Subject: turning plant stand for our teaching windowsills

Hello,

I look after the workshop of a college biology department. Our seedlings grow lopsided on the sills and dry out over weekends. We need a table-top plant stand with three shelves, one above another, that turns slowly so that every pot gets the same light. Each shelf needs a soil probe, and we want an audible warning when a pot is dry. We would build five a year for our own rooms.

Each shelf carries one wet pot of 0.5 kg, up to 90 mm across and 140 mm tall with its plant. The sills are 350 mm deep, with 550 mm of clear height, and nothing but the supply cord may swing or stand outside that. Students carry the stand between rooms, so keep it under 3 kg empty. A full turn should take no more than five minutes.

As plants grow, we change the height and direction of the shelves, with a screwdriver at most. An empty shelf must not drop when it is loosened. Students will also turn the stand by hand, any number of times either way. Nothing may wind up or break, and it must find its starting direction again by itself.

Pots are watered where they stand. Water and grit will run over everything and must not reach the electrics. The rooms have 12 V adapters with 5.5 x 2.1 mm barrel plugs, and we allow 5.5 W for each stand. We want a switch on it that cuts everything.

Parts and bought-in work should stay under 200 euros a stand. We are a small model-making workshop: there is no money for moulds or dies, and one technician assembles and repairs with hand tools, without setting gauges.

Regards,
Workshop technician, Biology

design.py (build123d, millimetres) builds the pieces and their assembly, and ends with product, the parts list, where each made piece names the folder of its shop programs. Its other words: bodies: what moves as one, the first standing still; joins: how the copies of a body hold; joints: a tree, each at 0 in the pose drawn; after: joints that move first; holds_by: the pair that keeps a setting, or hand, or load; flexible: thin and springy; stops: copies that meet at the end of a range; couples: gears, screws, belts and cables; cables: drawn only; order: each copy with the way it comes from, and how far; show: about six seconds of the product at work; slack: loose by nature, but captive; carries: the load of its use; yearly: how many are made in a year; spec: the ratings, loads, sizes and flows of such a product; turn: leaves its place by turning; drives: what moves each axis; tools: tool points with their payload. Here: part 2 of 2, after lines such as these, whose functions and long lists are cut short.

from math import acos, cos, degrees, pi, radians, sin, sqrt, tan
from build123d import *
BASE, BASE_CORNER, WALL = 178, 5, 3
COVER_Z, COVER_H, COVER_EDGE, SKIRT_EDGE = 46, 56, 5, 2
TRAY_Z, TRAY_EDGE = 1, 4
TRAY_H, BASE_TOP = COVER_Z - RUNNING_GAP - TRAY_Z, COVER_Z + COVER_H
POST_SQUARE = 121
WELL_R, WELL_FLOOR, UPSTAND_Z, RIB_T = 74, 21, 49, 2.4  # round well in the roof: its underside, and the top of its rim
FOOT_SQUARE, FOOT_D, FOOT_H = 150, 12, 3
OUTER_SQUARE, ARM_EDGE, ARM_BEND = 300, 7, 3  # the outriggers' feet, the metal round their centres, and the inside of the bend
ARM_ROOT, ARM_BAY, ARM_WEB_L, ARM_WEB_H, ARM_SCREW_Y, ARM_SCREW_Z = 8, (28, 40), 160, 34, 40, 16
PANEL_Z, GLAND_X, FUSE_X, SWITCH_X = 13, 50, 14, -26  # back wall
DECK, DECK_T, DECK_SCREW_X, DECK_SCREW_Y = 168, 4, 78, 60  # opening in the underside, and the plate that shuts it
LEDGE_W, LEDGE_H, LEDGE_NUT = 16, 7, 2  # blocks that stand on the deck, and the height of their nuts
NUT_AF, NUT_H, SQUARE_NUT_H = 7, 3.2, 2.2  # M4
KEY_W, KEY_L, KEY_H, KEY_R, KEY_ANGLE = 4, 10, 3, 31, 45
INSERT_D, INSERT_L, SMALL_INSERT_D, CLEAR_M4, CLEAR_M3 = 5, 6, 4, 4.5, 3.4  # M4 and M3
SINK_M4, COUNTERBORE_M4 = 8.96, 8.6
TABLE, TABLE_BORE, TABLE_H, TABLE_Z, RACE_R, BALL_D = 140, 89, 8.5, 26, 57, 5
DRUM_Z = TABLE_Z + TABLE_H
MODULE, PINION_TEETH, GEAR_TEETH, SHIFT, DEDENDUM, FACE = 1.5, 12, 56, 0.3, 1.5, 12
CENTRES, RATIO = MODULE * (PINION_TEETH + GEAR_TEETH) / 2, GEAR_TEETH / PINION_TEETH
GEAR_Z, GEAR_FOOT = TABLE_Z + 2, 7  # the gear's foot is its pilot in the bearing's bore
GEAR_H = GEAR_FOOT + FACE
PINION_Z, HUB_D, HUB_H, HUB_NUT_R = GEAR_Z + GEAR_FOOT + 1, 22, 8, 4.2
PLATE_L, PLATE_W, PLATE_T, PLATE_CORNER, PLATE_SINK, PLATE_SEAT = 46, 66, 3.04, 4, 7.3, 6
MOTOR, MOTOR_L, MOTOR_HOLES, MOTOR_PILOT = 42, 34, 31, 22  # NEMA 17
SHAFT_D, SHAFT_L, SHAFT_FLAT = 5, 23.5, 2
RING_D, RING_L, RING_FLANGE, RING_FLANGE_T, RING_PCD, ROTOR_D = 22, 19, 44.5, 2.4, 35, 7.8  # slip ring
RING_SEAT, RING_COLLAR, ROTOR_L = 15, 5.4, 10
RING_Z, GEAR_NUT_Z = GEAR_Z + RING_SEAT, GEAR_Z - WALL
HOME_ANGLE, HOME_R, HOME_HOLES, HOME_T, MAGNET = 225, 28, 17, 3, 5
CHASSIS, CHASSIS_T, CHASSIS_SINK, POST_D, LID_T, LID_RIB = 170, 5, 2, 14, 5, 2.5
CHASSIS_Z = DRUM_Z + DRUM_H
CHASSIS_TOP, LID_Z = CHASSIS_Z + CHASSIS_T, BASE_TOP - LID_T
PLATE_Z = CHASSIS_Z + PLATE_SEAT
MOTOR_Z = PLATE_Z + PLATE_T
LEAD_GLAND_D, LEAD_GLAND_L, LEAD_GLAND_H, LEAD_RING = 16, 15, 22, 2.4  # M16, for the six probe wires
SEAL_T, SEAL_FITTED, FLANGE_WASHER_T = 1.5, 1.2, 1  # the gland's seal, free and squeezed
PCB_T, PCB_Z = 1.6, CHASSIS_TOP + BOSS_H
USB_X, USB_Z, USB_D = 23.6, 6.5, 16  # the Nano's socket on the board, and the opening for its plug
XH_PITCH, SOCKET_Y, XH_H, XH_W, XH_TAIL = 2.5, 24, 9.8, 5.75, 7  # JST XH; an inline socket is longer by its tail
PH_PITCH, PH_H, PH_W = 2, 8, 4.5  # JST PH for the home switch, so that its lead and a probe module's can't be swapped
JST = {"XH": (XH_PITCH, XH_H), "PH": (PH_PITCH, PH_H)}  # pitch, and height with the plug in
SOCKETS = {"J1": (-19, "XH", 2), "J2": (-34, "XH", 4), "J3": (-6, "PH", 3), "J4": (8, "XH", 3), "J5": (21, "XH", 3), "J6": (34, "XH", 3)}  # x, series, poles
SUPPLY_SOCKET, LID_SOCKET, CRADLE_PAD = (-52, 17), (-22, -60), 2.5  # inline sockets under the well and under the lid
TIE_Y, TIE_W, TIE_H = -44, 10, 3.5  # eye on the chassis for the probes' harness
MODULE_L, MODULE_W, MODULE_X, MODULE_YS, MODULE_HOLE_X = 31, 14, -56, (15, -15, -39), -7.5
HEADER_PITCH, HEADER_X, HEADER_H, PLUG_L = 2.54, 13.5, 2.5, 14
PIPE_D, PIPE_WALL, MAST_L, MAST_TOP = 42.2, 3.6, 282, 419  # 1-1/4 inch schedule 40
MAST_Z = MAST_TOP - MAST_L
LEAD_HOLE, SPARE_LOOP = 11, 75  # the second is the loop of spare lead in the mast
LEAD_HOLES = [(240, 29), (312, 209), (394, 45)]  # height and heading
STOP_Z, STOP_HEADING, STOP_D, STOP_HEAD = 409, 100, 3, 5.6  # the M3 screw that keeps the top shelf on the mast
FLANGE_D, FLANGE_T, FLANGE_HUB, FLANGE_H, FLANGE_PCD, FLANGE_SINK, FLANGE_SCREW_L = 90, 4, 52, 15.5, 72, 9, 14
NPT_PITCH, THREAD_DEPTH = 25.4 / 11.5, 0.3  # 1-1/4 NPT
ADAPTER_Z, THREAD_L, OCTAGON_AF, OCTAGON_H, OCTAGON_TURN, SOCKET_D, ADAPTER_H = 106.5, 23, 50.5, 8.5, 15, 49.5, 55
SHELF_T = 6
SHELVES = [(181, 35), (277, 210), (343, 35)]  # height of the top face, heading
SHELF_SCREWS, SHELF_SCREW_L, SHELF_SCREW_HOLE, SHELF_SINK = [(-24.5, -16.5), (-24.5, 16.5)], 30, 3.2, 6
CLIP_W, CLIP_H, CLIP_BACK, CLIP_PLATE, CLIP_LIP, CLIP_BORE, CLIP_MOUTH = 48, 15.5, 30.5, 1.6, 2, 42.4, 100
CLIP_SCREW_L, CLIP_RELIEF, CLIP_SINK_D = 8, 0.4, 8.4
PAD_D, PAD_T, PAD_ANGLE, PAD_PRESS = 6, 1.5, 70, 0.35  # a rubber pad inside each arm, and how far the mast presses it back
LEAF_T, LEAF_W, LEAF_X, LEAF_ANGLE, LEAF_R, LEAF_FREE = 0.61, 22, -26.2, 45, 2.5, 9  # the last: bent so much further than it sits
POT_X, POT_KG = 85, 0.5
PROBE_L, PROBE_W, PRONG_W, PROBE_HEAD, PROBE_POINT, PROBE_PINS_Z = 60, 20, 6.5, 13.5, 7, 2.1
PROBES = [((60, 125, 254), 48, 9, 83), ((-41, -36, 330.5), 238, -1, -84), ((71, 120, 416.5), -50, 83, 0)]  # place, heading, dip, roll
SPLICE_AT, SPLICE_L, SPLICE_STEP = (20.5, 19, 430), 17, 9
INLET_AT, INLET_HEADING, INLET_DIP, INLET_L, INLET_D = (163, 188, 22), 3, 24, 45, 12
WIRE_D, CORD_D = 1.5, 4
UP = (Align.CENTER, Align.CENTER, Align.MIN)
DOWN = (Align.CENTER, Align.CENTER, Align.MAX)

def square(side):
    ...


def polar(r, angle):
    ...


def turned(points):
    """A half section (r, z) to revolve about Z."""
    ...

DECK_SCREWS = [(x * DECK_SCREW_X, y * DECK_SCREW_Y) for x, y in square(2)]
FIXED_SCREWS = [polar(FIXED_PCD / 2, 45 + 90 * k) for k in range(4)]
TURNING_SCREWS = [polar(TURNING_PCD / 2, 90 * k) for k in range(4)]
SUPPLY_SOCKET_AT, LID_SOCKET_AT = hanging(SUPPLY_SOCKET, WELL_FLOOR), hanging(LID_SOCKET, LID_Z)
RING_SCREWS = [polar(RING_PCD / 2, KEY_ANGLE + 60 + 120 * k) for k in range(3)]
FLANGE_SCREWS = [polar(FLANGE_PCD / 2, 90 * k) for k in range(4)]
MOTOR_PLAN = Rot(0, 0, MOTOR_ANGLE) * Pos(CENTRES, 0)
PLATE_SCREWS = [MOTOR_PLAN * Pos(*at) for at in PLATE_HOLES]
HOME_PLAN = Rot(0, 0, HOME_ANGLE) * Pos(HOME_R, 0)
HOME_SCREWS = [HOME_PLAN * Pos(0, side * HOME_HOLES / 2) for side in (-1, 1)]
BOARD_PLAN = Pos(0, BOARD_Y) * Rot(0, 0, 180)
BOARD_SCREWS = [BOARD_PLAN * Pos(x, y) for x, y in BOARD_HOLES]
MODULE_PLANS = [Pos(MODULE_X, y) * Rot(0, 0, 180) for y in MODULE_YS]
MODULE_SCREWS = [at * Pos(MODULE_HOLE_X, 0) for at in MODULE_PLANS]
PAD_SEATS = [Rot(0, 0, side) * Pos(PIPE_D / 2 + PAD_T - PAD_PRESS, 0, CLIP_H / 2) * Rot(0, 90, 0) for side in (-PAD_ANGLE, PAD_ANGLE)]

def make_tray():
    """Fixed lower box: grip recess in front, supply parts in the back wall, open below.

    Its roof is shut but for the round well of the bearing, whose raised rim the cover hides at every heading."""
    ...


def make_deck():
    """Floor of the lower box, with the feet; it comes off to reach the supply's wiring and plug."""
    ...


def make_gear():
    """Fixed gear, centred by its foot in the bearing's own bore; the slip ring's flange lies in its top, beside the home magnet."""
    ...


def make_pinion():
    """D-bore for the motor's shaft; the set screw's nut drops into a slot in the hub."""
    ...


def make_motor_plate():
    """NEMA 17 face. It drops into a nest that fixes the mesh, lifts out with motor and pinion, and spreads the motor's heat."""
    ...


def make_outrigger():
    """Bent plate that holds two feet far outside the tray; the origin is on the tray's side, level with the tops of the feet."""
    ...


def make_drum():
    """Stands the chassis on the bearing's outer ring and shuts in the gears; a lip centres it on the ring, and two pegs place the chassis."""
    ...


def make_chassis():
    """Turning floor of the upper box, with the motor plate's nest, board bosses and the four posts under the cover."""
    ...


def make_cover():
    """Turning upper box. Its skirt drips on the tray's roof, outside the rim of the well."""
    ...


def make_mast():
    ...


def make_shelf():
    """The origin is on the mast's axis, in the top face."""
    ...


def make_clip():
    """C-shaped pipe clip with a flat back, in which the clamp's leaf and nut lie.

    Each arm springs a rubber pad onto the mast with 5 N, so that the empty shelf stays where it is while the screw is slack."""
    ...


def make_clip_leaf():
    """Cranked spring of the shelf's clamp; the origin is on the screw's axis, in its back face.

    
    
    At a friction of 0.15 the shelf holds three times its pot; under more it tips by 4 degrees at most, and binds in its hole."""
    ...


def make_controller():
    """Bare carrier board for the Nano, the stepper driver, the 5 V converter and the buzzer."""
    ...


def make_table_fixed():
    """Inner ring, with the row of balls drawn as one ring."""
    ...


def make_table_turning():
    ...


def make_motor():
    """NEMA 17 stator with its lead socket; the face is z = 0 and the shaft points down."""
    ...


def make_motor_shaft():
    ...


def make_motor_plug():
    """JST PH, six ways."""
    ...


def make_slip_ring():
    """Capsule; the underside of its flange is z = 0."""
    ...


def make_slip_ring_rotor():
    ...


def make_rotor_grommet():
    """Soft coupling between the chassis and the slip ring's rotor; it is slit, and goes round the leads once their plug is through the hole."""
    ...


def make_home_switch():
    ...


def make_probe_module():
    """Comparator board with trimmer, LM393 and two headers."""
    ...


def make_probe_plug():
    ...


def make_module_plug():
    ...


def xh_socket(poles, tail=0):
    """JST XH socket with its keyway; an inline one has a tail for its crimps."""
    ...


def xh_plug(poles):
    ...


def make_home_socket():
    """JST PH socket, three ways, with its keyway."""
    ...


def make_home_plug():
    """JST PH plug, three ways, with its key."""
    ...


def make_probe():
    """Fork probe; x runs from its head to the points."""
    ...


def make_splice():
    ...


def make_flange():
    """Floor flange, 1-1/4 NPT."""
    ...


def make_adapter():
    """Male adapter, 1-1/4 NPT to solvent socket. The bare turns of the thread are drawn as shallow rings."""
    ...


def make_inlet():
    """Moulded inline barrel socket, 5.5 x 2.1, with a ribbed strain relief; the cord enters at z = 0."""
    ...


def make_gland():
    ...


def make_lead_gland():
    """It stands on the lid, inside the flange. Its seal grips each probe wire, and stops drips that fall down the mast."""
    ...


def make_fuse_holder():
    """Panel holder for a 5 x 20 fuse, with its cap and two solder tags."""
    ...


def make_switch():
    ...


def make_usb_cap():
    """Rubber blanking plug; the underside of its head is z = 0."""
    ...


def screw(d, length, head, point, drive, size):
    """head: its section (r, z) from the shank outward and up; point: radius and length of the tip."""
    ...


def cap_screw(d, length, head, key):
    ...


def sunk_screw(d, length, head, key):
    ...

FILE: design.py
def cross_screw(length):
    """ISO 7046 M4."""
    return screw(4, length, [(2, -2.2), (3.75, -0.45), (3.75, 0)], (1.6, 0.4), "cross", 4.4)


def pan_screw(d, length, head, high, point):
    return screw(d, length, [(d / 2, 0), (head / 2, 0), (head / 2, 0.55 * high), (0.33 * head, high)], point, "cross", d)


def make_wood_screw():
    return screw(3, SHELF_SCREW_L, [(1.5, -1.5), (3, 0)], (0.15, 3.6), "cross", 3.4)


def make_set_screw():
    return screw(3, 8, [(1.5, 0)], (1.15, 0.35), "hex", 1.5)


def nut(d, flats, high):
    with BuildPart() as part:
        with BuildSketch():
            RegularPolygon(flats / 2, 6, major_radius=False)
        extrude(amount=high)
        revolve(turned([(d / 2, 0), (flats / 2, 0), (flats, 0.4 * high), (flats, 0.6 * high), (flats / 2, high), (d / 2, high)]), Axis.Z, mode=Mode.INTERSECT)
    return part.part


def make_square_nut():
    """DIN 562 M4."""
    with BuildPart() as part:
        Box(NUT_AF, NUT_AF, SQUARE_NUT_H, align=UP)
        Hole(4 / 2)
    return part.part


def make_cap_nut():
    """DIN 1587 M4."""
    with BuildPart() as part:
        add(nut(4, NUT_AF, NUT_H))
        with BuildSketch(Plane.XZ):
            with BuildLine():
                Polyline((3.3, 4.8), (3.3, NUT_H), (2, NUT_H), (2, 4.8), (0, 4.8), (0, 8))
                RadiusArc((0, 8), (3.3, 4.8), 3.3)
            make_face()
        revolve(axis=Axis.Z)
    return part.part


def sleeve(outer, inner, z0, z1):
    with BuildPart() as part:
        revolve(turned([(inner / 2, z0), (outer / 2, z0), (outer / 2, z1), (inner / 2, z1)]), Axis.Z)
    return part.part


def pin(d, length, edge):
    with BuildPart() as part:
        Cylinder(d / 2, length, align=UP)
        chamfer(part.edges().filter_by(GeomType.CIRCLE), edge)
    return part.part


def bumper(d, high):
    with BuildPart() as part:
        Cone(0.42 * d, d / 2, high, align=DOWN)
    return part.part


# ---------------------------------------------------------------- places

FLIP, ALONG_X, OUT_BACK = Rot(180, 0, 0), Rot(0, 90, 0), Rot(-90, 0, 0)
MOTOR_AT = Pos(0, 0, MOTOR_Z) * MOTOR_PLAN
MOTOR_PLUG_AT = MOTOR_AT * Pos(0, MOTOR / 2, MOTOR_L - 5) * OUT_BACK
HUB_AT = Pos(0, 0, PINION_Z + FACE + HUB_H / 2) * MOTOR_PLAN
HOME_AT = Pos(0, 0, CHASSIS_TOP) * HOME_PLAN
SHELF_AT = [Pos(0, 0, z) * Rot(0, 0, heading) for z, heading in SHELVES]
CLIP_AT = [at * Pos(0, 0, -SHELF_T - CLIP_H) for at in SHELF_AT]
LEAF_AT = [at * Pos(LEAF_X, 0, CLIP_H / 2) for at in CLIP_AT]
PROBE_AT = [Pos(at) * Rot(0, 0, heading) * Rot(0, dip, 0) * Rot(roll, 0, 0) for at, heading, dip, roll in PROBES]
PROBE_PLUG_AT = [at * Pos(-1.2, 0, PROBE_PINS_Z) * Rot(0, -90, 0) for at in PROBE_AT]
BOARD_AT = Pos(0, 0, PCB_Z) * BOARD_PLAN
MODULE_AT = [Pos(0, 0, PCB_Z) * at for at in MODULE_PLANS]
MODULE_IN_AT = [at * Pos(-HEADER_X, 0, PCB_T + HEADER_H) for at in MODULE_AT]
MODULE_OUT_AT = [at * Pos(HEADER_X, 0, PCB_T + HEADER_H) for at in MODULE_AT]
SOCKET_AT = {name: BOARD_AT * Pos(x, SOCKET_Y, PCB_T) for name, (x, series, poles) in SOCKETS.items()}
PROBE_SOCKETS = ("J4", "J5", "J6")
GLAND_AT, FUSE_AT, SWITCH_AT = (Pos(x, BASE / 2, PANEL_Z) * OUT_BACK for x in (GLAND_X, FUSE_X, SWITCH_X))
LEAD_GLAND_AT = Pos(0, 0, BASE_TOP + SEAL_FITTED)
OUTRIGGER_AT = [Rot(0, 0, 180 * k) * Pos(BASE / 2, 0, FOOT_H) for k in range(2)]
ARM_SCREW_AT = [at * Pos(0, side * ARM_SCREW_Y, ARM_SCREW_Z - FOOT_H) for at in OUTRIGGER_AT for side in (-1, 1)]
STOP_AT = Rot(0, 0, STOP_HEADING) * Pos(PIPE_D / 2, 0, STOP_Z) * ALONG_X
INLET_PLACE = Pos(INLET_AT) * Rot(0, 0, INLET_HEADING) * Rot(0, 90 + INLET_DIP, 0)
SPLICE_PLACE = Pos(SPLICE_AT) * Rot(0, 0, 45)

if __name__ == "__main__":
    insert, nut_m4, square_nut, cap_nut = sleeve(INSERT_D, 4, -INSERT_L, 0), nut(4, NUT_AF, NUT_H), make_square_nut(), make_cap_nut()
    foot, pad, clip, leaf, shelf = bumper(FOOT_D, FOOT_H), bumper(PAD_D, PAD_T), make_clip(), make_clip_leaf(), make_shelf()
    probe, module, plug = make_probe(), make_probe_module(), make_probe_plug()
    small_screw = pan_screw(2.9, 9.5, 5.5, 2.4, (0.3, 2.3))
    home_screw, stop_screw = (pan_screw(3, length, STOP_HEAD, 2.4, (1.15, 0.36)) for length in (8, 4))
    short_m4, long_m4 = (pan_screw(4, length, 8, 3.1, (1.55, 0.48)) for length in (12, 25))
    deck_screw = sunk_screw(4, 10, SINK_M4, 2.5)
    motor_screw, plate_screw, small_washer = sunk_screw(3, 6, 6.72, 2), cap_screw(3, 8, 5.5, 2.5), sleeve(7, 3.2, 0, 0.5)
    cover_screw, flange_screw, clip_screw, washer = cap_screw(4, 12, 7, 3), cross_screw(FLANGE_SCREW_L), cross_screw(CLIP_SCREW_L), sleeve(9, 4.3, -FLANGE_WASHER_T, 0)
    small_insert, wood_screw, module_plug = sleeve(SMALL_INSERT_D, 3, -CHASSIS_T, 0), make_wood_screw(), make_module_plug()
    panel_nut, socket_3, plug_2, plug_3 = nut(12, 15, 4), xh_socket(3), xh_plug(2), xh_plug(3)
    outrigger = make_outrigger()
    assembly = Compound(children=[
        Pos(0, 0, TRAY_Z) * make_tray(),  # Tray-1
        *[Pos(*at, FOOT_H) * foot for at in square(FOOT_SQUARE) + square(OUTER_SQUARE)],  # Foot
        *[at * outrigger for at in OUTRIGGER_AT],  # Outrigger
        *[at * Pos(PLATE_T + FLANGE_WASHER_T, 0) * ALONG_X * short_m4 for at in ARM_SCREW_AT],  # Outrigger screw
        *[at * Pos(x, 0) * ALONG_X * washer for x in (PLATE_T + FLANGE_WASHER_T, -WALL) for at in ARM_SCREW_AT],  # Outrigger washer
        *[at * Pos(-WALL - FLANGE_WASHER_T, 0) * Rot(0, -90, 0) * cap_nut for at in ARM_SCREW_AT],  # Outrigger nut
        *[Pos(*at, LID_Z) * insert for at in square(POST_SQUARE)],  # Insert
        *[Pos(0, 0, z) * at * small_insert for z, places in ((CHASSIS_TOP, HOME_SCREWS), (PLATE_Z, PLATE_SCREWS)) for at in places],  # Small insert
        GLAND_AT * make_gland(),  # Gland-1
        FUSE_AT * make_fuse_holder(),  # Fuse holder-1
        *[at * Pos(0, 0, -WALL - 4) * panel_nut for at in (GLAND_AT, FUSE_AT)],  # Panel nut
        SWITCH_AT * make_switch(),  # Main switch-1
        SUPPLY_SOCKET_AT * xh_socket(2, XH_TAIL),  # Inline socket XH2-1
        INLET_PLACE * make_inlet(),  # Supply socket-1
        Pos(0, 0, TRAY_Z) * make_deck(),  # Deck-1
        *[Pos(*at, TRAY_Z) * FLIP * deck_screw for at in DECK_SCREWS],  # Deck screw
        *[Pos(*at, TRAY_Z + DECK_T + LEDGE_NUT) * square_nut for at in DECK_SCREWS],  # Deck nut
        Pos(0, 0, TABLE_Z) * make_table_fixed(),  # Turntable fixed plate-1
        Pos(0, 0, TABLE_Z) * make_table_turning(),  # Turntable turning plate-1
        *[Pos(*at, WELL_FLOOR) * FLIP * short_m4 for at in FIXED_SCREWS],  # Lower bearing screw
        Pos(0, 0, GEAR_Z) * make_gear(),  # Fixed gear-1
        Pos(*polar(HOME_R, HOME_ANGLE), GEAR_Z + GEAR_H - MAGNET) * pin(MAGNET, MAGNET, 0.2),  # Magnet-1
        Pos(0, 0, RING_Z) * make_slip_ring(),  # Slip ring-1
        Pos(0, 0, RING_Z) * make_slip_ring_rotor(),  # Slip ring rotor-1
        *[Pos(*at, RING_Z + RING_FLANGE_T) * long_m4 for at in RING_SCREWS],  # Gear screw
        *[Pos(*at, GEAR_NUT_Z - NUT_H) * Rot(0, 0, KEY_ANGLE + 90) * nut_m4 for at in RING_SCREWS],  # Gear nut
        Pos(0, 0, DRUM_Z) * make_drum(),  # Drum-1
        Pos(0, 0, CHASSIS_Z) * make_chassis(),  # Chassis-1
        *[Pos(*at, CHASSIS_TOP - CHASSIS_SINK) * long_m4 for at in TURNING_SCREWS],  # Upper bearing screw
        Pos(0, 0, CHASSIS_Z) * make_rotor_grommet(),  # Rotor grommet-1
        MOTOR_AT * make_motor(),  # Motor-1
        MOTOR_AT * make_motor_shaft(),  # Motor shaft-1
        MOTOR_PLUG_AT * make_motor_plug(),  # Motor plug-1
        Pos(0, 0, PLATE_Z) * MOTOR_PLAN * make_motor_plate(),  # Motor plate-1
        *[MOTOR_PLAN * Pos(*at, PLATE_Z + (PLATE_SINK - 6.72) / 2) * FLIP * motor_screw for at in square(MOTOR_HOLES)],  # Motor screw
        *[Pos(0, 0, MOTOR_Z) * at * small_washer for at in PLATE_SCREWS],  # Spring washer
        *[Pos(0, 0, MOTOR_Z + 0.5) * at * plate_screw for at in PLATE_SCREWS],  # Plate screw
        Pos(0, 0, PINION_Z) * MOTOR_PLAN * make_pinion(),  # Pinion-1
        HUB_AT * Pos(HUB_NUT_R, 0) * ALONG_X * nut(3, 5.5, 2.4),  # Pinion nut-1
        HUB_AT * Pos(SHAFT_FLAT + 8, 0) * ALONG_X * make_set_screw(),  # Set screw-1
        HOME_AT * make_home_switch(),  # Home switch-1
        *[Pos(0, 0, CHASSIS_TOP + HOME_T) * at * home_screw for at in HOME_SCREWS],  # Home screw
        BOARD_AT * make_controller(),  # Controller-1
        *[Pos(0, 0, PCB_Z + PCB_T) * at * small_screw for at in BOARD_SCREWS + MODULE_SCREWS],  # Small screw
        SOCKET_AT["J1"] * xh_socket(2),  # Socket XH2-1
        SOCKET_AT["J2"] * xh_socket(4),  # Socket XH4-1
        SOCKET_AT["J3"] * make_home_socket(),  # Socket PH3-1
        *[SOCKET_AT[name] * socket_3 for name in PROBE_SOCKETS],  # Socket XH3
        *[at * plug_2 for at in (SOCKET_AT["J1"], SUPPLY_SOCKET_AT)],  # Plug XH2
        SOCKET_AT["J2"] * xh_plug(4),  # Plug XH4-1
        SOCKET_AT["J3"] * make_home_plug(),  # Plug PH3-1
        *[SOCKET_AT[name] * plug_3 for name in PROBE_SOCKETS],  # Plug XH3
        *[at * module for at in MODULE_AT],  # Probe module
        *[at * module_plug for at in MODULE_OUT_AT],  # Module plug
        *[at * plug for at in PROBE_PLUG_AT + MODULE_IN_AT],  # Probe plug
        Pos(0, 0, COVER_Z) * make_cover(),  # Cover-1
        *[Pos(*at, BASE_TOP + FLANGE_WASHER_T) * washer for at in square(POST_SQUARE)],  # Cover washer
        *[Pos(*at, BASE_TOP + FLANGE_WASHER_T) * cover_screw for at in square(POST_SQUARE)],  # Cover screw
        Pos(-USB_X, BASE / 2, PCB_Z + USB_Z) * OUT_BACK * make_usb_cap(),  # USB cap-1
        LID_SOCKET_AT * xh_socket(6, XH_TAIL),  # Inline socket XH6-1
        LID_SOCKET_AT * xh_plug(6),  # Plug XH6-1
        LEAD_GLAND_AT * make_lead_gland(),  # Lead gland-1
        Pos(0, 0, BASE_TOP) * sleeve(21, LEAD_GLAND_D, 0, SEAL_T),  # Gland seal-1
        Pos(0, 0, LID_Z - 5) * nut(LEAD_GLAND_D, 22, 5),  # Lead gland nut-1
        Pos(0, 0, BASE_TOP) * make_flange(),  # Floor flange-1
        *[Pos(*at, BASE_TOP + FLANGE_T - 0.3) * flange_screw for at in FLANGE_SCREWS],  # Flange screw
        *[Pos(*at, LID_Z) * washer for at in FLANGE_SCREWS],  # Flange washer
        *[Pos(*at, LID_Z - FLANGE_WASHER_T) * FLIP * cap_nut for at in FLANGE_SCREWS],  # Flange nut
        Pos(0, 0, ADAPTER_Z) * make_adapter(),  # Adapter-1
        Pos(0, 0, MAST_Z) * make_mast(),  # Mast-1
        STOP_AT * stop_screw,  # Stop screw-1
        *[at * clip for at in CLIP_AT],  # Clip
        *[at * seat * pad for at in CLIP_AT for seat in PAD_SEATS],  # Clip pad
        *[at * leaf for at in LEAF_AT],  # Clip leaf
        *[at * Pos(LEAF_T, 0) * ALONG_X * square_nut for at in LEAF_AT],  # Clip nut
        *[at * Pos(-CLIP_BACK, 0, CLIP_H / 2) * Rot(0, -90, 0) * clip_screw for at in CLIP_AT],  # Clip screw
        *[at * shelf for at in SHELF_AT],  # Shelf
        *[at * Pos(*xy) * wood_screw for at in SHELF_AT for xy in SHELF_SCREWS],  # Shelf screw
        *[at * probe for at in PROBE_AT],  # Soil probe
        SPLICE_PLACE * make_splice(),  # Splice-1
    ])


# ---------------------------------------------------------------- wiring


def spot(at, x=0, y=0, z=0):
    return (at * Pos(x, y, z)).position


def way(at, x=0, y=0, z=0):
    return spot(at, x, y, z) - spot(at)


def carried(step, ways):
    """The step from core to core, kept square to the lead as it bends, and closed up to one wire's thickness."""
    steps = [Vector(step)]
    for w in ways[1:]:
        step = steps[-1] - w * steps[-1].dot(w)
        steps.append(step.normalized() * WIRE_D if step.length else step)
    return steps


def lead(body, colours, start, between, end, d=WIRE_D, loose=(None, 0), poles=None):
    """Cores side by side. start and end: (point, direction, step from core to core); between: points on the way.

    loose: the body that carries the last so many points; poles: the cores' places in the first plug, in steps from its middle, if some stay empty."""
    points = [Vector(p) for p in (start[0], *between, end[0])]
    ways = [w.normalized() for w in (Vector(start[1]), *((b - a).normalized() + (c - b).normalized() for a, b, c in zip(points, points[1:], points[2:])), Vector(end[1]))]
    half = len(points) // 2
    steps = carried(start[2], ways[:half]) + carried(end[2], ways[half:][::-1])[::-1]
    bodies = [body] * (len(points) - loose[1]) + [loose[0]] * loose[1]
    even = [k - (len(colours) - 1) / 2 for k in range(len(colours))]
    places = [poles or even] + [even] * (len(points) - 1)
    return [
        {"d": d, "finish": f"{colour} plastic",
         "through": [[on, [round(v, 2) for v in p + step * place[k]], [round(v, 3) for v in w]] for on, p, w, step, place in zip(bodies, points, ways, steps, places)]}
        for k, colour in enumerate(colours)
    ]


ONE, RISE, FALL, BACK, FORE = (0, 0, 0), (0, 0, 1), (0, 0, -1), (0, 1, 0), (0, -1, 0)
PAIRS = [["green", "purple"], ["red", "brown"], ["yellow", "orange"]]


def into_socket(name):
    pitch, high = JST[SOCKETS[name][1]]
    return spot(SOCKET_AT[name], 0, -0.5, high), FALL, way(SOCKET_AT[name], x=pitch)


def from_header(at, side=1):
    return spot(at, z=PLUG_L), way(at, z=1), way(at, y=side * HEADER_PITCH)


def into_header(at, side=1):
    return spot(at, z=PLUG_L), way(at, z=-1), way(at, y=side * HEADER_PITCH)


def in_lead_hole(k, r, dz=0, aside=0):
    z, heading = LEAD_HOLES[k]
    return spot(Rot(0, 0, heading), r, aside, z + dz)


def spare_loop(k):
    """Up past the lead's hole and down again: 150 mm that is drawn out to reach the pot."""
    return [in_lead_hole(k, r, dz, aside) for r, dz, aside in ((-8, -60, -7), (-8, SPARE_LOOP - 35, -7), (-8, SPARE_LOOP - 7, -7), (0, SPARE_LOOP, -6), (8, SPARE_LOOP - 7, -4), (7, SPARE_LOOP - 35, -2), (6, 16, 0), (19, 0, 0))]


def probe_lead(k, colours, upper, end, loose=(None, 0)):
    """From the socket under the lid through the gland, and on by the points upper."""
    start = spot(LID_SOCKET_AT, 2 * (1 - k) * XH_PITCH, -0.5, -XH_TAIL)
    holes = [Vector(polar(LEAD_RING, 60 + 120 * k + a)) for a in (0, 60)]
    middle, step = (holes[0] + holes[1]) / 2, holes[1] - holes[0]
    mouth, neck = (middle + spot(LEAD_GLAND_AT, z=z) for z in (-LEAD_GLAND_L, LEAD_GLAND_H))
    dip = [start + Vector(3, 16, -4), middle + Vector(2 * k - 10, -15, 80 + k), middle + Vector(-2, -4, 78 + k)]
    below = lead("tower", colours, (start, BACK, (XH_PITCH, 0, 0)), dip, (mouth, RISE, step))
    above = lead("tower", colours, (neck, RISE, step), [2 * middle + Vector(0, 0, MAST_Z + 10), *upper], end, loose=loose)
    return [{**a, "through": a["through"] + b["through"]} for a, b in zip(below, above)]


def probe_harness(k, colours):
    """From the plug under the lid to a module. 200 mm lie in a flat Z above the eye, and unfold to let the cover be set down beside the base."""
    x, y = LID_SOCKET[0] + 2 * (k - 1) * WIRE_D, MODULE_YS[k]
    fold = [(x, -78, 86), (x, -71, 80), (x, -30, 80), (x, -24, 74.5), (x, -30, 69), (x, -71, 69), (x, -78, 63), (x, -71, 57.5), (x, TIE_Y - 8, 57), (x, TIE_Y + 5, 57)]
    rise = [(x - 4, TIE_Y + 13, 63), (-33 + k, (y - 25) / 2, 72 + k), (-33, y + 2 * k - 3, 82), (-38, y, 87)]
    return lead("tower", colours, (spot(LID_SOCKET_AT, 2 * (1 - k) * XH_PITCH, -0.5, XH_H), FORE, (XH_PITCH, 0, 0)), fold + rise, into_header(MODULE_IN_AT[k]))


def supply_wiring():
    cord_end = spot(GLAND_AT, z=-14)
    socket = lambda side: spot(SUPPLY_SOCKET_AT, side * XH_PITCH / 2, -0.5, -XH_TAIL)
    cord, = lead("base", ["black"], (spot(INLET_PLACE), way(INLET_PLACE, z=-1), ONE), [(135, 174, 40), (106, 152, 37), (64, 137, 20)], (spot(GLAND_AT, z=22), FORE, ONE), CORD_D)
    cord["through"].append(["base", list(cord_end), list(FORE)])
    return [
        cord,
        *lead("base", ["red"], (cord_end, FORE, ONE), [(42, 60, 13), (26, 50, 13)], (spot(FUSE_AT, 3, 0, -30), BACK, ONE)),
        *lead("base", ["red"], (spot(FUSE_AT, -3, 0, -30), FORE, ONE), [(2, 49, 15), (-15, 54, 15)], (spot(SWITCH_AT, 3.5, 0, -17.1), BACK, ONE)),
        *lead("base", ["red"], (spot(SWITCH_AT, -3.5, 0, -17.1), FORE, ONE), [(-36, 56, 13), (-50, 42, 14)], (socket(1), FORE, ONE)),
        *lead("base", ["black"], (cord_end, FORE, ONE), [(44, 56, 9), (20, 42, 9), (-30, 43, 9), (-46, 38, 12)], (socket(-1), FORE, ONE)),
        *lead("base", ["red", "black"], (spot(SUPPLY_SOCKET_AT, 0, -0.5, XH_H), FORE, (XH_PITCH, 0, 0)), [(-47, -10, 13), (-25, -20, 11), (-5, -9, 11)], ((0, 0, RING_Z - RING_L), RISE, (-WIRE_D, 0, 0))),
    ]


def tower_wiring():
    cables = [
        *lead("tower", ["red", "black"], ((0, 0, RING_Z + RING_COLLAR + ROTOR_L), RISE, (-WIRE_D, 0, 0)), [(2, 6, 67), (8, 14, 79), (15, 23, 84)], into_socket("J1")),
        *lead("tower", ["red", "green", "yellow", "blue"], (spot(MOTOR_PLUG_AT, z=7), way(MOTOR_PLUG_AT, z=1), way(MOTOR_PLUG_AT, x=-PH_PITCH)), [(62, 2, 86), (45, 19, 85)], into_socket("J2"), poles=(-2.5, -0.5, 0.5, 2.5)),
        *lead("tower", ["red", "black", "blue"], (spot(HOME_AT, 0, -HOME_HOLES / 2 - 4.25, HOME_T / 2), way(HOME_AT, y=-1), way(HOME_AT, x=WIRE_D)), [(-31, 2, 62), (-21, 11, 76), (-4, 20, 82)], into_socket("J3")),
    ]
    for name, at, y in zip(PROBE_SOCKETS, MODULE_OUT_AT, MODULE_YS):
        x = spot(SOCKET_AT[name]).X
        cables += lead("tower", ["red", "black", "white"], from_header(at, -1), [(-62, y + 5, 89), (x - 10, 23, 85)], into_socket(name), poles=(-1.5, -0.5, 1.5))
    cables += probe_lead(0, PAIRS[0], [*spare_loop(0), (26.5, 24, 245), (33, 56, 256), (44, 92, 258)], into_header(PROBE_PLUG_AT[0]), ("probe 1", 4))
    cables += probe_lead(1, PAIRS[1], [*spare_loop(1), spot(CLIP_AT[2], -27, 2.5, -8), spot(CLIP_AT[2], -31.8, 1.5, -2), spot(CLIP_AT[2], -33.6, 0, 5)], into_header(PROBE_PLUG_AT[1]), ("probe 2", 4))
    cables += probe_lead(2, PAIRS[2], [in_lead_hole(2, 2, -20), in_lead_hole(2, 17, -1), (18, 18, 402), (20, 19, 415)], (spot(SPLICE_PLACE), RISE, way(SPLICE_PLACE, x=WIRE_D)))
    cables += lead("tower", ["red", "brown"], (spot(SPLICE_PLACE, z=SPLICE_L), RISE, way(SPLICE_PLACE, x=WIRE_D)), [(23, 26, 461), (41, 55, 482), (60, 82, 482), (66, 95, 476), (63.5, 105, 463), (67, 113, 448)], into_header(PROBE_PLUG_AT[2]), loose=("probe 3", 7))
    return cables + [core for k, pair in enumerate(PAIRS) for core in probe_harness(k, pair)]


# ---------------------------------------------------------------- product


def copies(piece, first, last=None):
    """Piece-1 to Piece-first, or Piece-first to Piece-last."""
    return [f"{piece}-{k}" for k in (range(first, last + 1) if last else range(1, first + 1))]


def thread(male, d, pitch, start, end, at=(0, 0)):
    return {"male": male, "d": d, "pitch": pitch, "from": [*at, start], "to": [*at, end]}


def put(names, direction=(0, 0, 1), travel=40):
    return {"put": [names] if isinstance(names, str) else names, "from": [round(v, 4) for v in direction], "travel": travel}


def tier(k):
    return [f"Shelf-{k}", f"Clip-{k}", f"Clip leaf-{k}", f"Clip nut-{k}", f"Clip screw-{k}", *copies("Clip pad", 2 * k - 1, 2 * k), *copies("Shelf screw", 2 * k - 1, 2 * k)]


def tier_steps(k):
    return [
        {"group": f"tier {k}", "steps": [
            {"put": [f"Clip-{k}"]},
            *[put(f"Clip pad-{2 * k - 1 + i}", way(CLIP_AT[k - 1] * seat, z=-1), 10) for i, seat in enumerate(PAD_SEATS)],
            put(f"Clip leaf-{k}"),
            put(f"Clip nut-{k}", way(SHELF_AT[k - 1], x=1), 50),
            put(f"Clip screw-{k}", way(SHELF_AT[k - 1], x=-1), 20),
            put(f"Shelf-{k}"),
            put(copies("Shelf screw", 2 * k - 1, 2 * k)),
        ]},
        put(f"@tier {k}", travel=MAST_L),
    ]


IVORY, WHITE, BLACK = "#eadfc6 plastic", "#f3efe6 plastic", "black plastic"
TURNTABLE = "aluminium ring ball bearing turntable (lazy susan) 140 x 89 x 8.5, four M4 in each ring, 20 kg"
STEPPER = "stepper motor NEMA 17, 42 x 34, 200 steps, 1 A, 0.31 N m"
SLIP_RING = "capsule slip ring 22 mm with flange, 6 circuits, 2 A each"
TIERS = ["low shelf", "middle shelf", "top shelf"]
TIER_GAP = [b[0] - a[0] - SHELF_SCREW_L for a, b in zip(SHELVES, SHELVES[1:])]  # until the shelf screws' points meet the shelf below
TIER_RANGE = [(0, TIER_GAP[0]), (-TIER_GAP[0], TIER_GAP[1]), (-TIER_GAP[1], STOP_Z - STOP_HEAD / 2 - SHELVES[2][0])]
LEAD_ROOTS = [in_lead_hole(0, PIPE_D / 2), in_lead_hole(1, PIPE_D / 2), spot(SPLICE_PLACE, z=SPLICE_L)]  # where each probe's loose wires begin
PROBES_ASIDE = [{"probe 1.turn": 15}, {}, {"probe 2.turn": -22, "probe 3.turn": 60}]  # held aside to move a shelf

product = {
    "name": "Rotating three-tier plant stand with soil probes",
    "yearly": 5,

    "pieces": {
        "Tray": {"folder": "tray", "material": "resin", "finish": IVORY},
        "Cover": {"folder": "cover", "material": "resin", "finish": IVORY},
        "Deck": {"folder": "deck", "material": "PETG", "finish": WHITE},
        "Drum": {"folder": "drum", "material": "resin", "finish": IVORY},
        "Chassis": {"folder": "chassis", "material": "PETG", "finish": WHITE},
        "Fixed gear": {"folder": "gear", "material": "PETG", "finish": "dark grey plastic"},
        "Pinion": {"folder": "pinion", "material": "PETG", "finish": "dark grey plastic"},
        "Motor plate": {"folder": "motor_plate", "material": "aluminium 5052-H32", "finish": "aluminium"},
        "Outrigger": {"folder": "outrigger", "material": "aluminium 5052-H32", "finish": "aluminium"},
        "Clip": {"folder": "clip", "material": "PETG", "finish": WHITE},
        "Clip leaf": {"folder": "clip_leaf", "material": "stainless spring steel 301", "finish": "stainless steel", "flexible": True},
        "Mast": {"folder": "mast", "material": "PVC", "finish": WHITE},
        "Shelf": {"folder": "shelf", "material": "plywood", "finish": "plywood"},
        "Controller": {"folder": "controller", "material": "FR4"},
        "Floor flange": {"bought": "floor flange 1-1/4 NPT, black malleable iron", "material": "cast iron", "finish": "black paint", "grams": 215, "threads": [thread(False, PIPE_D, NPT_PITCH, FLANGE_H, 0)]},
        "Adapter": {"bought": "PVC male adapter 1-1/4 NPT to socket, schedule 40", "material": "PVC", "finish": WHITE, "grams": 45, "threads": [thread(True, PIPE_D, NPT_PITCH, THREAD_L, 0)]},
        **{f"Turntable {which} plate": {"bought": TURNTABLE, "material": "aluminium 6063-T6", "finish": "aluminium", "grams": grams, "threads": [thread(False, 4, 0.7, 0, TABLE_H, at) for at in screws]}
           for which, grams, screws in (("fixed", 100, FIXED_SCREWS), ("turning", 105, TURNING_SCREWS))},
        "Motor": {"bought": STEPPER, "material": "steel", "finish": "dark grey paint", "grams": 222, "threads": [thread(False, 3, 0.5, 0, 4.5, at) for at in square(MOTOR_HOLES)]},
        "Motor shaft": {"bought": STEPPER, "material": "steel", "finish": "steel", "grams": 8},
        "Slip ring": {"bought": SLIP_RING, "material": "ABS", "finish": BLACK, "grams": 16},
        "Slip ring rotor": {"bought": SLIP_RING, "material": "ABS", "finish": BLACK, "grams": 4},
        "Home switch": {"bought": "flange-mount Hall switch 5 V 5 mA, 5.5 mT", "material": "PA6", "finish": BLACK, "grams": 3},
        "Magnet": {"bought": "MAGNET 5x5"},
        "Soil probe": {"bought": "resistive soil moisture probe FC-28, 60 x 20", "material": "FR4", "finish": "#d3d08c plastic", "grams": 3},
        "Probe module": {"bought": "LM393 soil probe module 5 V 15 mA", "material": "FR4", "finish": "blue paint", "grams": 3},
        "Probe plug": {"bought": "crimp plug for 2.54 mm header, 2 poles, 2 A", "material": "PA6", "finish": BLACK, "grams": 0.3},
        "Module plug": {"bought": "crimp plug for 2.54 mm header, 4 poles, 2 A", "material": "PA6", "finish": BLACK, "grams": 0.5},
        "Motor plug": {"bought": "plug JST PHR-6, 2 A", "material": "PA6", "finish": "white plastic", "grams": 0.4},
        **{f"Socket XH{n}": {"bought": f"socket JST B{n}B-XH-A, 3 A", "material": "PA6", "finish": "white plastic", "grams": 0.4} for n in (2, 3, 4)},
        **{f"Plug XH{n}": {"bought": f"plug JST XHP-{n}, 3 A", "material": "PA6", "finish": "white plastic", "grams": 0.4} for n in (2, 3, 4, 6)},
        "Socket PH3": {"bought": "socket JST B3B-PH-K, 2 A", "material": "PA6", "finish": "white plastic", "grams": 0.2},
        "Plug PH3": {"bought": "plug JST PHR-3, 2 A", "material": "PA6", "finish": "white plastic", "grams": 0.2},
        **{f"Inline socket XH{n}": {"bought": f"inline socket for a plug JST XHP-{n}, 3 A", "material": "PA6", "finish": "white plastic", "grams": 0.8} for n in (2, 6)},
        "Splice": {"bought": "heat-shrink splice for two wires", "material": "PVC", "finish": "dark grey plastic", "grams": 0.3},
        "Supply socket": {"bought": "inline socket for a DC plug 5.5 x 2.1, on a cord, 12 V 3 A", "material": "PVC", "finish": BLACK, "grams": 8},
        "Gland": {"bought": "GLAND M12", "finish": BLACK},
        "Panel nut": {"bought": "panel lock nut M12 x 1.5, 15 across flats", "material": "PA6", "finish": BLACK, "grams": 0.5, "threads": [thread(False, 12, 1.5, 0, 4)]},
        "Fuse holder": {"bought": "panel fuse holder 5 x 20 with fuse T800mA", "material": "bakelite", "finish": BLACK, "grams": 6, "threads": [thread(True, 12, 1.5, 0, -11)]},
        "Main switch": {"bought": "SWITCH rocker"},
        "USB cap": {"bought": "rubber blanking plug for a 16 hole", "material": "rubber EPDM", "finish": "black rubber", "grams": 0.9},
        "Gland seal": {"bought": "flat sealing washer 16 x 21 x 1.5", "material": "rubber EPDM", "finish": "black rubber", "grams": 0.3},
        "Rotor grommet": {"bought": "slit grommet 7.5 bore for a 14 hole in a 5 panel", "material": "rubber", "finish": "black rubber", "grams": 1.2},
        "Lead gland": {"bought": "cable gland M16 x 1.5, long thread, with a seal for six wires of 1.5", "material": "PA6", "finish": BLACK, "grams": 6, "threads": [thread(True, LEAD_GLAND_D, 1.5, 0, -LEAD_GLAND_L)]},
        "Lead gland nut": {"bought": "panel lock nut M16 x 1.5, 22 across flats", "material": "PA6", "finish": BLACK, "grams": 1.2, "threads": [thread(False, LEAD_GLAND_D, 1.5, 0, 5)]},
        "Foot": {"bought": "FOOT 12x3"},
        "Clip pad": {"bought": "FOOT 6x1.5"},
        "Insert": {"bought": "INSERT M4x6"},
        "Small insert": {"bought": "INSERT M3x5"},
        "Deck screw": {"bought": "ISO10642 M4x10"},
        **{name: {"bought": "square nut DIN 562 M4", "material": "steel", "finish": "zinc steel", "grams": 0.6, "threads": [thread(False, 4, 0.7, 0, SQUARE_NUT_H)]} for name in ("Deck nut", "Clip nut")},
        "Gear screw": {"bought": "ISO7045 M4x25"},
        "Gear nut": {"bought": "ISO4032 M4"},
        "Motor screw": {"bought": "ISO10642 M3x6"},  # with thread-locker
        "Plate screw": {"bought": "ISO4762 M3x8"},
        "Spring washer": {"bought": "DIN137 M3"},
        "Home screw": {"bought": "ISO7045 M3x8"},
        "Lower bearing screw": {"bought": "ISO7045 M4x12"},
        "Upper bearing screw": {"bought": "ISO7045 M4x25"},
        "Small screw": {"bought": "TAPPING 2.9x9.5"},
        "Stop screw": {"bought": "ISO7045 M3x4"},
        "Set screw": {"bought": "ISO4026 M3x8"},  # with thread-locker
        "Pinion nut": {"bought": "ISO4032 M3"},
        "Cover screw": {"bought": "ISO4762 M4x12", "finish": "blackened steel"},
        "Flange screw": {"bought": "countersunk cross-head screw ISO 7046 M4x14", "material": "steel", "finish": "zinc steel", "grams": 1.4, "threads": [thread(True, 4, 0.7, -2.2, -FLANGE_SCREW_L)]},
        # Sealing washers and closed nuts shut the flange's four holes in the lid and the outriggers' in the tray; the cover's screws end in blind holes, and need the washers only
        **{name: {"bought": "bonded sealing washer M4, 9 x 1, stainless with an EPDM lip", "material": "stainless steel 304", "finish": "stainless steel", "grams": 0.3} for name in ("Flange washer", "Cover washer", "Outrigger washer")},
        "Flange nut": {"bought": "DIN1587 M4"},
        "Outrigger nut": {"bought": "DIN1587 M4"},
        "Outrigger screw": {"bought": "ISO7045 M4x12"},
        "Clip screw": {"bought": "countersunk cross-head screw ISO 7046 M4x8", "material": "steel", "finish": "zinc steel", "grams": 0.9, "threads": [thread(True, 4, 0.7, -2.2, -CLIP_SCREW_L)]},
        "Shelf screw": {"bought": "WOOD 3x30"},  # its point stands out under the clip
    },
    "bodies": {
        "base": ["Tray-1"],
        "tower": [
            "Chassis-1", "Drum-1", "Turntable turning plate-1", "Slip ring rotor-1", "Rotor grommet-1", "Motor-1", "Motor plate-1", "Motor plug-1", "Home switch-1", "Controller-1",
            "Socket XH2-1", "Socket XH4-1", "Socket PH3-1", "Plug XH2-1", "Plug XH4-1", "Plug PH3-1", "Cover-1", "Lead gland-1", "Lead gland nut-1", "Floor flange-1", "Adapter-1", "Mast-1", "Splice-1",
            "USB cap-1", "Gland seal-1", "Inline socket XH6-1", "Plug XH6-1", "Stop screw-1",
            *copies("Insert", 4), *copies("Small insert", 4), *copies("Upper bearing screw", 4), *copies("Small screw", 8),
            *copies("Motor screw", 4), *copies("Plate screw", 2), *copies("Spring washer", 2), *copies("Home screw", 2),
            *copies("Socket XH3", 3), *copies("Plug XH3", 3), *copies("Probe module", 3), *copies("Module plug", 3), *copies("Probe plug", 4, 6),
            *copies("Cover washer", 4), *copies("Cover screw", 4), *copies("Flange screw", 4), *copies("Flange washer", 4), *copies("Flange nut", 4),
        ],
        "rotor": ["Motor shaft-1", "Pinion-1", "Pinion nut-1", "Set screw-1"],
        **{name: tier(k) for k, name in enumerate(TIERS, 1)},
        **{f"probe {k}": [f"Soil probe-{k}", f"Probe plug-{k}"] for k in (1, 2, 3)},
    },
    "joins": [
        *[[name, "Deck-1", "glue"] for name in copies("Foot", 4)],
        *[[f"Foot-{k}", f"Outrigger-{arm}", "glue"] for k, arm in ((5, 1), (6, 2), (7, 2), (8, 1))],
        *[[f"Clip pad-{k}", f"Clip-{(k + 1) // 2}", "glue"] for k in range(1, 7)],
        ["Magnet-1", "Fixed gear-1", "glue"],
        ["Inline socket XH2-1", "Tray-1", "glue"],
        ["Inline socket XH6-1", "Cover-1", "glue"],
        ["Mast-1", "Adapter-1", "glue"],
        # The inserts are knurled, and are melted in with a hot tip
        *[[name, "Chassis-1", "press"] for name in copies("Insert", 4) + copies("Small insert", 4)],
        ["Main switch-1", "Tray-1", "snap"],  # by the sprung catches on its ends, which are left undrawn
        ["Rotor grommet-1", "Chassis-1", "snap"],  # its soft lip is folded through the hole
        ["Slip ring rotor-1", "Rotor grommet-1", "press"],
        ["USB cap-1", "Cover-1", "press"],
        *[[f"Socket {name}", "Controller-1", "solder"] for name in ("XH2-1", "XH4-1", "PH3-1", *copies("XH3", 3))],
        # The plugs hold by their sprung contacts, and pull off by hand
        ["Motor plug-1", "Motor-1", "press"],
        ["Plug XH2-2", "Inline socket XH2-1", "press"],
        ["Plug XH6-1", "Inline socket XH6-1", "press"],
        *[[f"Plug {name}", f"Socket {name}", "press"] for name in ("XH2-1", "XH4-1", "PH3-1", *copies("XH3", 3))],
        *[[f"Module plug-{k}", f"Probe module-{k}", "press"] for k in (1, 2, 3)],
        *[[f"Probe plug-{k + 3}", f"Probe module-{k}", "press"] for k in (1, 2, 3)],
        *[[f"Probe plug-{k}", f"Soil probe-{k}", "press"] for k in (1, 2, 3)],
    ],
    "joints": [
        # The range is the controller's; by hand the tower turns all round.
        {"name": "turn", "type": "hinge", "on": "base", "moves": "tower", "at": [0, 0, TABLE_Z + TABLE_H / 2], "axis": [0, 0, 1], "range": [-180, 180]},
        {"name": "motor", "type": "hinge", "on": "tower", "moves": "rotor", "at": list(spot(MOTOR_AT)), "axis": [0, 0, 1]},
        # To let a shelf pass a lead's hole, the lead is unplugged and pushed back into the mast; with the stop screw out, the shelves lift off at the top
        *[{"name": name, "type": "turn-slide", "on": "tower", "moves": name, "at": [0, 0, SHELVES[k][0] - SHELF_T], "axis": [0, 0, 1],
           "range": {"slide": list(TIER_RANGE[k]), "turn": [-180, 180]}, "holds_by": [f"Clip leaf-{k + 1}", "Mast-1"], "after": PROBES_ASIDE[k]} for k, name in enumerate(TIERS)],
        *[{"name": f"probe {k}", "type": "ball", "on": "tower", "moves": f"probe {k}", "at": list(root), "axis": list((spot(at) - root).cross(Vector(RISE)).normalized()), "slack": True}
          for k, (at, root) in enumerate(zip(PROBE_AT, LEAD_ROOTS), 1)],
    ],
    "stops": [
        {"joint": "low shelf.slide", "at": 0, "between": ["Clip-1", "Adapter-1"]},
        {"joint": "top shelf.slide", "at": TIER_RANGE[2][1], "between": ["Shelf-3", "Stop screw-1"]},
        *[{"joint": f"{TIERS[k]}.slide", "at": gap, "between": [f"Shelf-{k + 1}", f"Shelf screw-{2 * k + 3}"]} for k, gap in enumerate(TIER_GAP)],
        *[{"joint": f"{TIERS[k + 1]}.slide", "at": -gap, "between": [f"Shelf screw-{2 * k + 3}", f"Shelf-{k + 1}"]} for k, gap in enumerate(TIER_GAP)],
    ],
    "couples": [{"follows": "motor", "drive": "turn", "ratio": RATIO, "between": ["Pinion-1", "Fixed gear-1"]}],
    # In sixteenth steps at 0.8 A the motor holds 0.175 N m and runs with 0.12, through 4.67 : 1 at 90 %; bearing, slip ring and speeding up ask 0.14 N m.
    # With three pots the tower rings on the motor at 16 Hz, which is the rate of full steps at the top speed: the controller turns plants at 2 degrees a second, 5 Hz.
    "drives": [{"joint": "turn", "by": ["Motor-1", "Motor shaft-1"], "rated": 0.5, "peak": 0.73, "speed": 6, "brake": False}],
    "tools": [{"on": f"Shelf-{k}", "at": list(spot(at, POT_X)), "payload_kg": POT_KG} for k, at in enumerate(SHELF_AT, 1)],
    "carries": [{"on": [f"Shelf-{k}"], "newtons": 10 * POT_KG} for k in (1, 2, 3)],
    # 12 V, 2 A from a wall adapter, 0.45 A drawn: supply socket, cord, gland, fuse T800mA, main switch, inline socket and plug, slip ring, J1. The main switch is the stop: it cuts the drive.
    # 5 V, 0.5 A from the converter on the controller, behind a diode that keeps USB power out of it: Nano, the driver's logic, home switch and buzzer.
    # Motor: A4988 module set to 0.8 A, so that the motor stays at 60 C; J2, four cores. Home switch: J3, the board's only PH socket, three cores, to the Nano's pin D2. There is no brake, encoder or fan.
    # Probe modules: J4 to J6, three cores each, fed 5 V 15 mA each through a transistor on pin D7 only while A0 to A2 read them; two cores run through the six-way plug under the lid and up the mast to each probe.
    "cables": supply_wiring() + tower_wiring(),
    "order": [
        {"put": ["Tray-1"]},
        *[{"put": [f"Deck nut-{k}"], "path": [[-x * LEDGE_W, 0, 0], [0, 0, -30]]} for k, (x, y) in enumerate(square(2), 1)],
        *[put(f"Outrigger-{k}", (side, 0, 0)) for k, side in ((1, 1), (2, -1))],
        *[put(copies(name, 2 * k - 1, 2 * k), (side, 0, 0)) for name in ("Outrigger washer", "Outrigger screw") for k, side in ((1, 1), (2, -1))],
        *[{"put": [f"{name}-{k}"], "path": [[-12 * side, 0, 0], [0, 0, -40]]} for name, first in (("Outrigger washer", 5), ("Outrigger nut", 1)) for k, side in enumerate((1, 1, -1, -1), first)],
        put(copies("Foot", 5, 8), FALL, 10),
        put(["Gland-1", "Fuse holder-1", "Main switch-1"], BACK),
        {"put": ["Panel nut-1"], "path": [[0, -12, 0], [0, 0, -40]]},
        {"put": ["Panel nut-2"], "path": [[0, -33, 0], [0, 0, -40]]},
        put("Inline socket XH2-1", FALL),
        put("Supply socket-1"),
        put(["Turntable fixed plate-1", "Turntable turning plate-1"]),
        put(copies("Lower bearing screw", 4), FALL),
        put("Fixed gear-1"),
        put("Magnet-1"),
        put(["Slip ring-1", "Slip ring rotor-1"]),
        put(copies("Gear nut", 3), FALL),
        put(copies("Gear screw", 3)),
        {"put": ["Plug XH2-2"], "path": [[0, -12, 0], [0, 0, -40]]},
        {"group": "deck", "steps": [{"put": ["Deck-1"]}, put(copies("Foot", 4), FALL, 10)]},
        put("@deck", FALL),
        put(copies("Deck screw", 4), FALL),
        put("Drum-1"),
        {"group": "chassis", "steps": [
            {"put": ["Chassis-1"]},
            put(copies("Insert", 4) + copies("Small insert", 4), travel=50),
            put("Home switch-1", travel=50),
            put(copies("Home screw", 2), travel=50),
            put(copies("Probe module", 3), travel=50),
            put(copies("Small screw", 6, 8), travel=50),
        ]},
        put("@chassis"),
        put(copies("Upper bearing screw", 4), travel=80),
        put("Rotor grommet-1", travel=60),
        {"group": "controller", "steps": [{"put": ["Controller-1"]}, put(["Socket XH2-1", "Socket XH4-1", "Socket PH3-1", *copies("Socket XH3", 3)])]},
        put("@controller", travel=50),
        put(copies("Small screw", 5), travel=50),
        {"group": "drive", "steps": [
            {"put": ["Motor-1", "Motor shaft-1"]},
            put("Motor plate-1", FALL),
            put(copies("Motor screw", 4), FALL),
            {"group": "pinion", "steps": [{"put": ["Pinion-1"]}, put("Pinion nut-1")]},
            put("@pinion", FALL),
            put("Set screw-1", way(HUB_AT, x=1), 30),
        ]},
        # Nothing is set: the pilots of gear, drum, chassis, plate and pinion hold the centre distance within 0.65, and the chamfered teeth find each other.
        put("@drive", travel=70),
        *[put(copies(name, 2), travel=50) for name in ("Spring washer", "Plate screw")],
        put("Motor plug-1", way(MOTOR_PLUG_AT, z=1), 20),
        put(["Plug XH2-1", "Plug XH4-1", "Plug PH3-1", *copies("Plug XH3", 3), *copies("Module plug", 3), *copies("Probe plug", 4, 6)]),
        # The probe leads come on their socket, and go up through gland and mast; the harness is plugged in while the cover lies beside the base.
        {"group": "cover", "steps": [
            {"put": ["Cover-1"]},
            put("USB cap-1", BACK),
            put("Inline socket XH6-1", FALL, 60),
            put("Gland seal-1"),
            put("Lead gland-1"),
            put("Lead gland nut-1", FALL, 70),
            put("Floor flange-1"),
            put(copies("Flange screw", 4)),
            put(copies("Flange washer", 4), FALL, 60),
            put(copies("Flange nut", 4), FALL, 60),
            put("Adapter-1"),
            put("Mast-1"),
            {"put": ["Plug XH6-1"], "path": [[0, -10, 0], [0, 0, -60]]},
        ]},
        put("@cover", travel=70),
        put(copies("Cover washer", 4)),
        put(copies("Cover screw", 4)),
        *tier_steps(1), *tier_steps(2), *tier_steps(3),
        put("Stop screw-1", way(STOP_AT, z=1), 20),
        put("Splice-1"),
        *[put(f"Probe plug-{k}", way(at, x=1), 60) for k, at in enumerate(PROBE_AT[:2], 1)],
        put("Probe plug-3"),
        *[put(f"Soil probe-{k}", way(at, x=1), 10) for k, at in enumerate(PROBE_AT, 1)],
    ],
    "show": [
        {"move": {"low shelf.slide": 15, "low shelf.turn": -60, "middle shelf.turn": -40, "top shelf.slide": 10}, "seconds": 1},
        {"move": {"turn": 180}, "seconds": 1.5},
        {"move": {"turn": -180}, "seconds": 2.5},
        {"move": {"turn": 0}, "seconds": 1.5},
        {"move": {"low shelf.slide": 0, "low shelf.turn": 0, "middle shelf.turn": 0, "top shelf.slide": 0}, "seconds": 1},
    ],
    "spec": {"grams": 2600, "volts": 12, "watts": 5.5, "mates": [["Motor plate-1", "NEMA 17"]]},
}
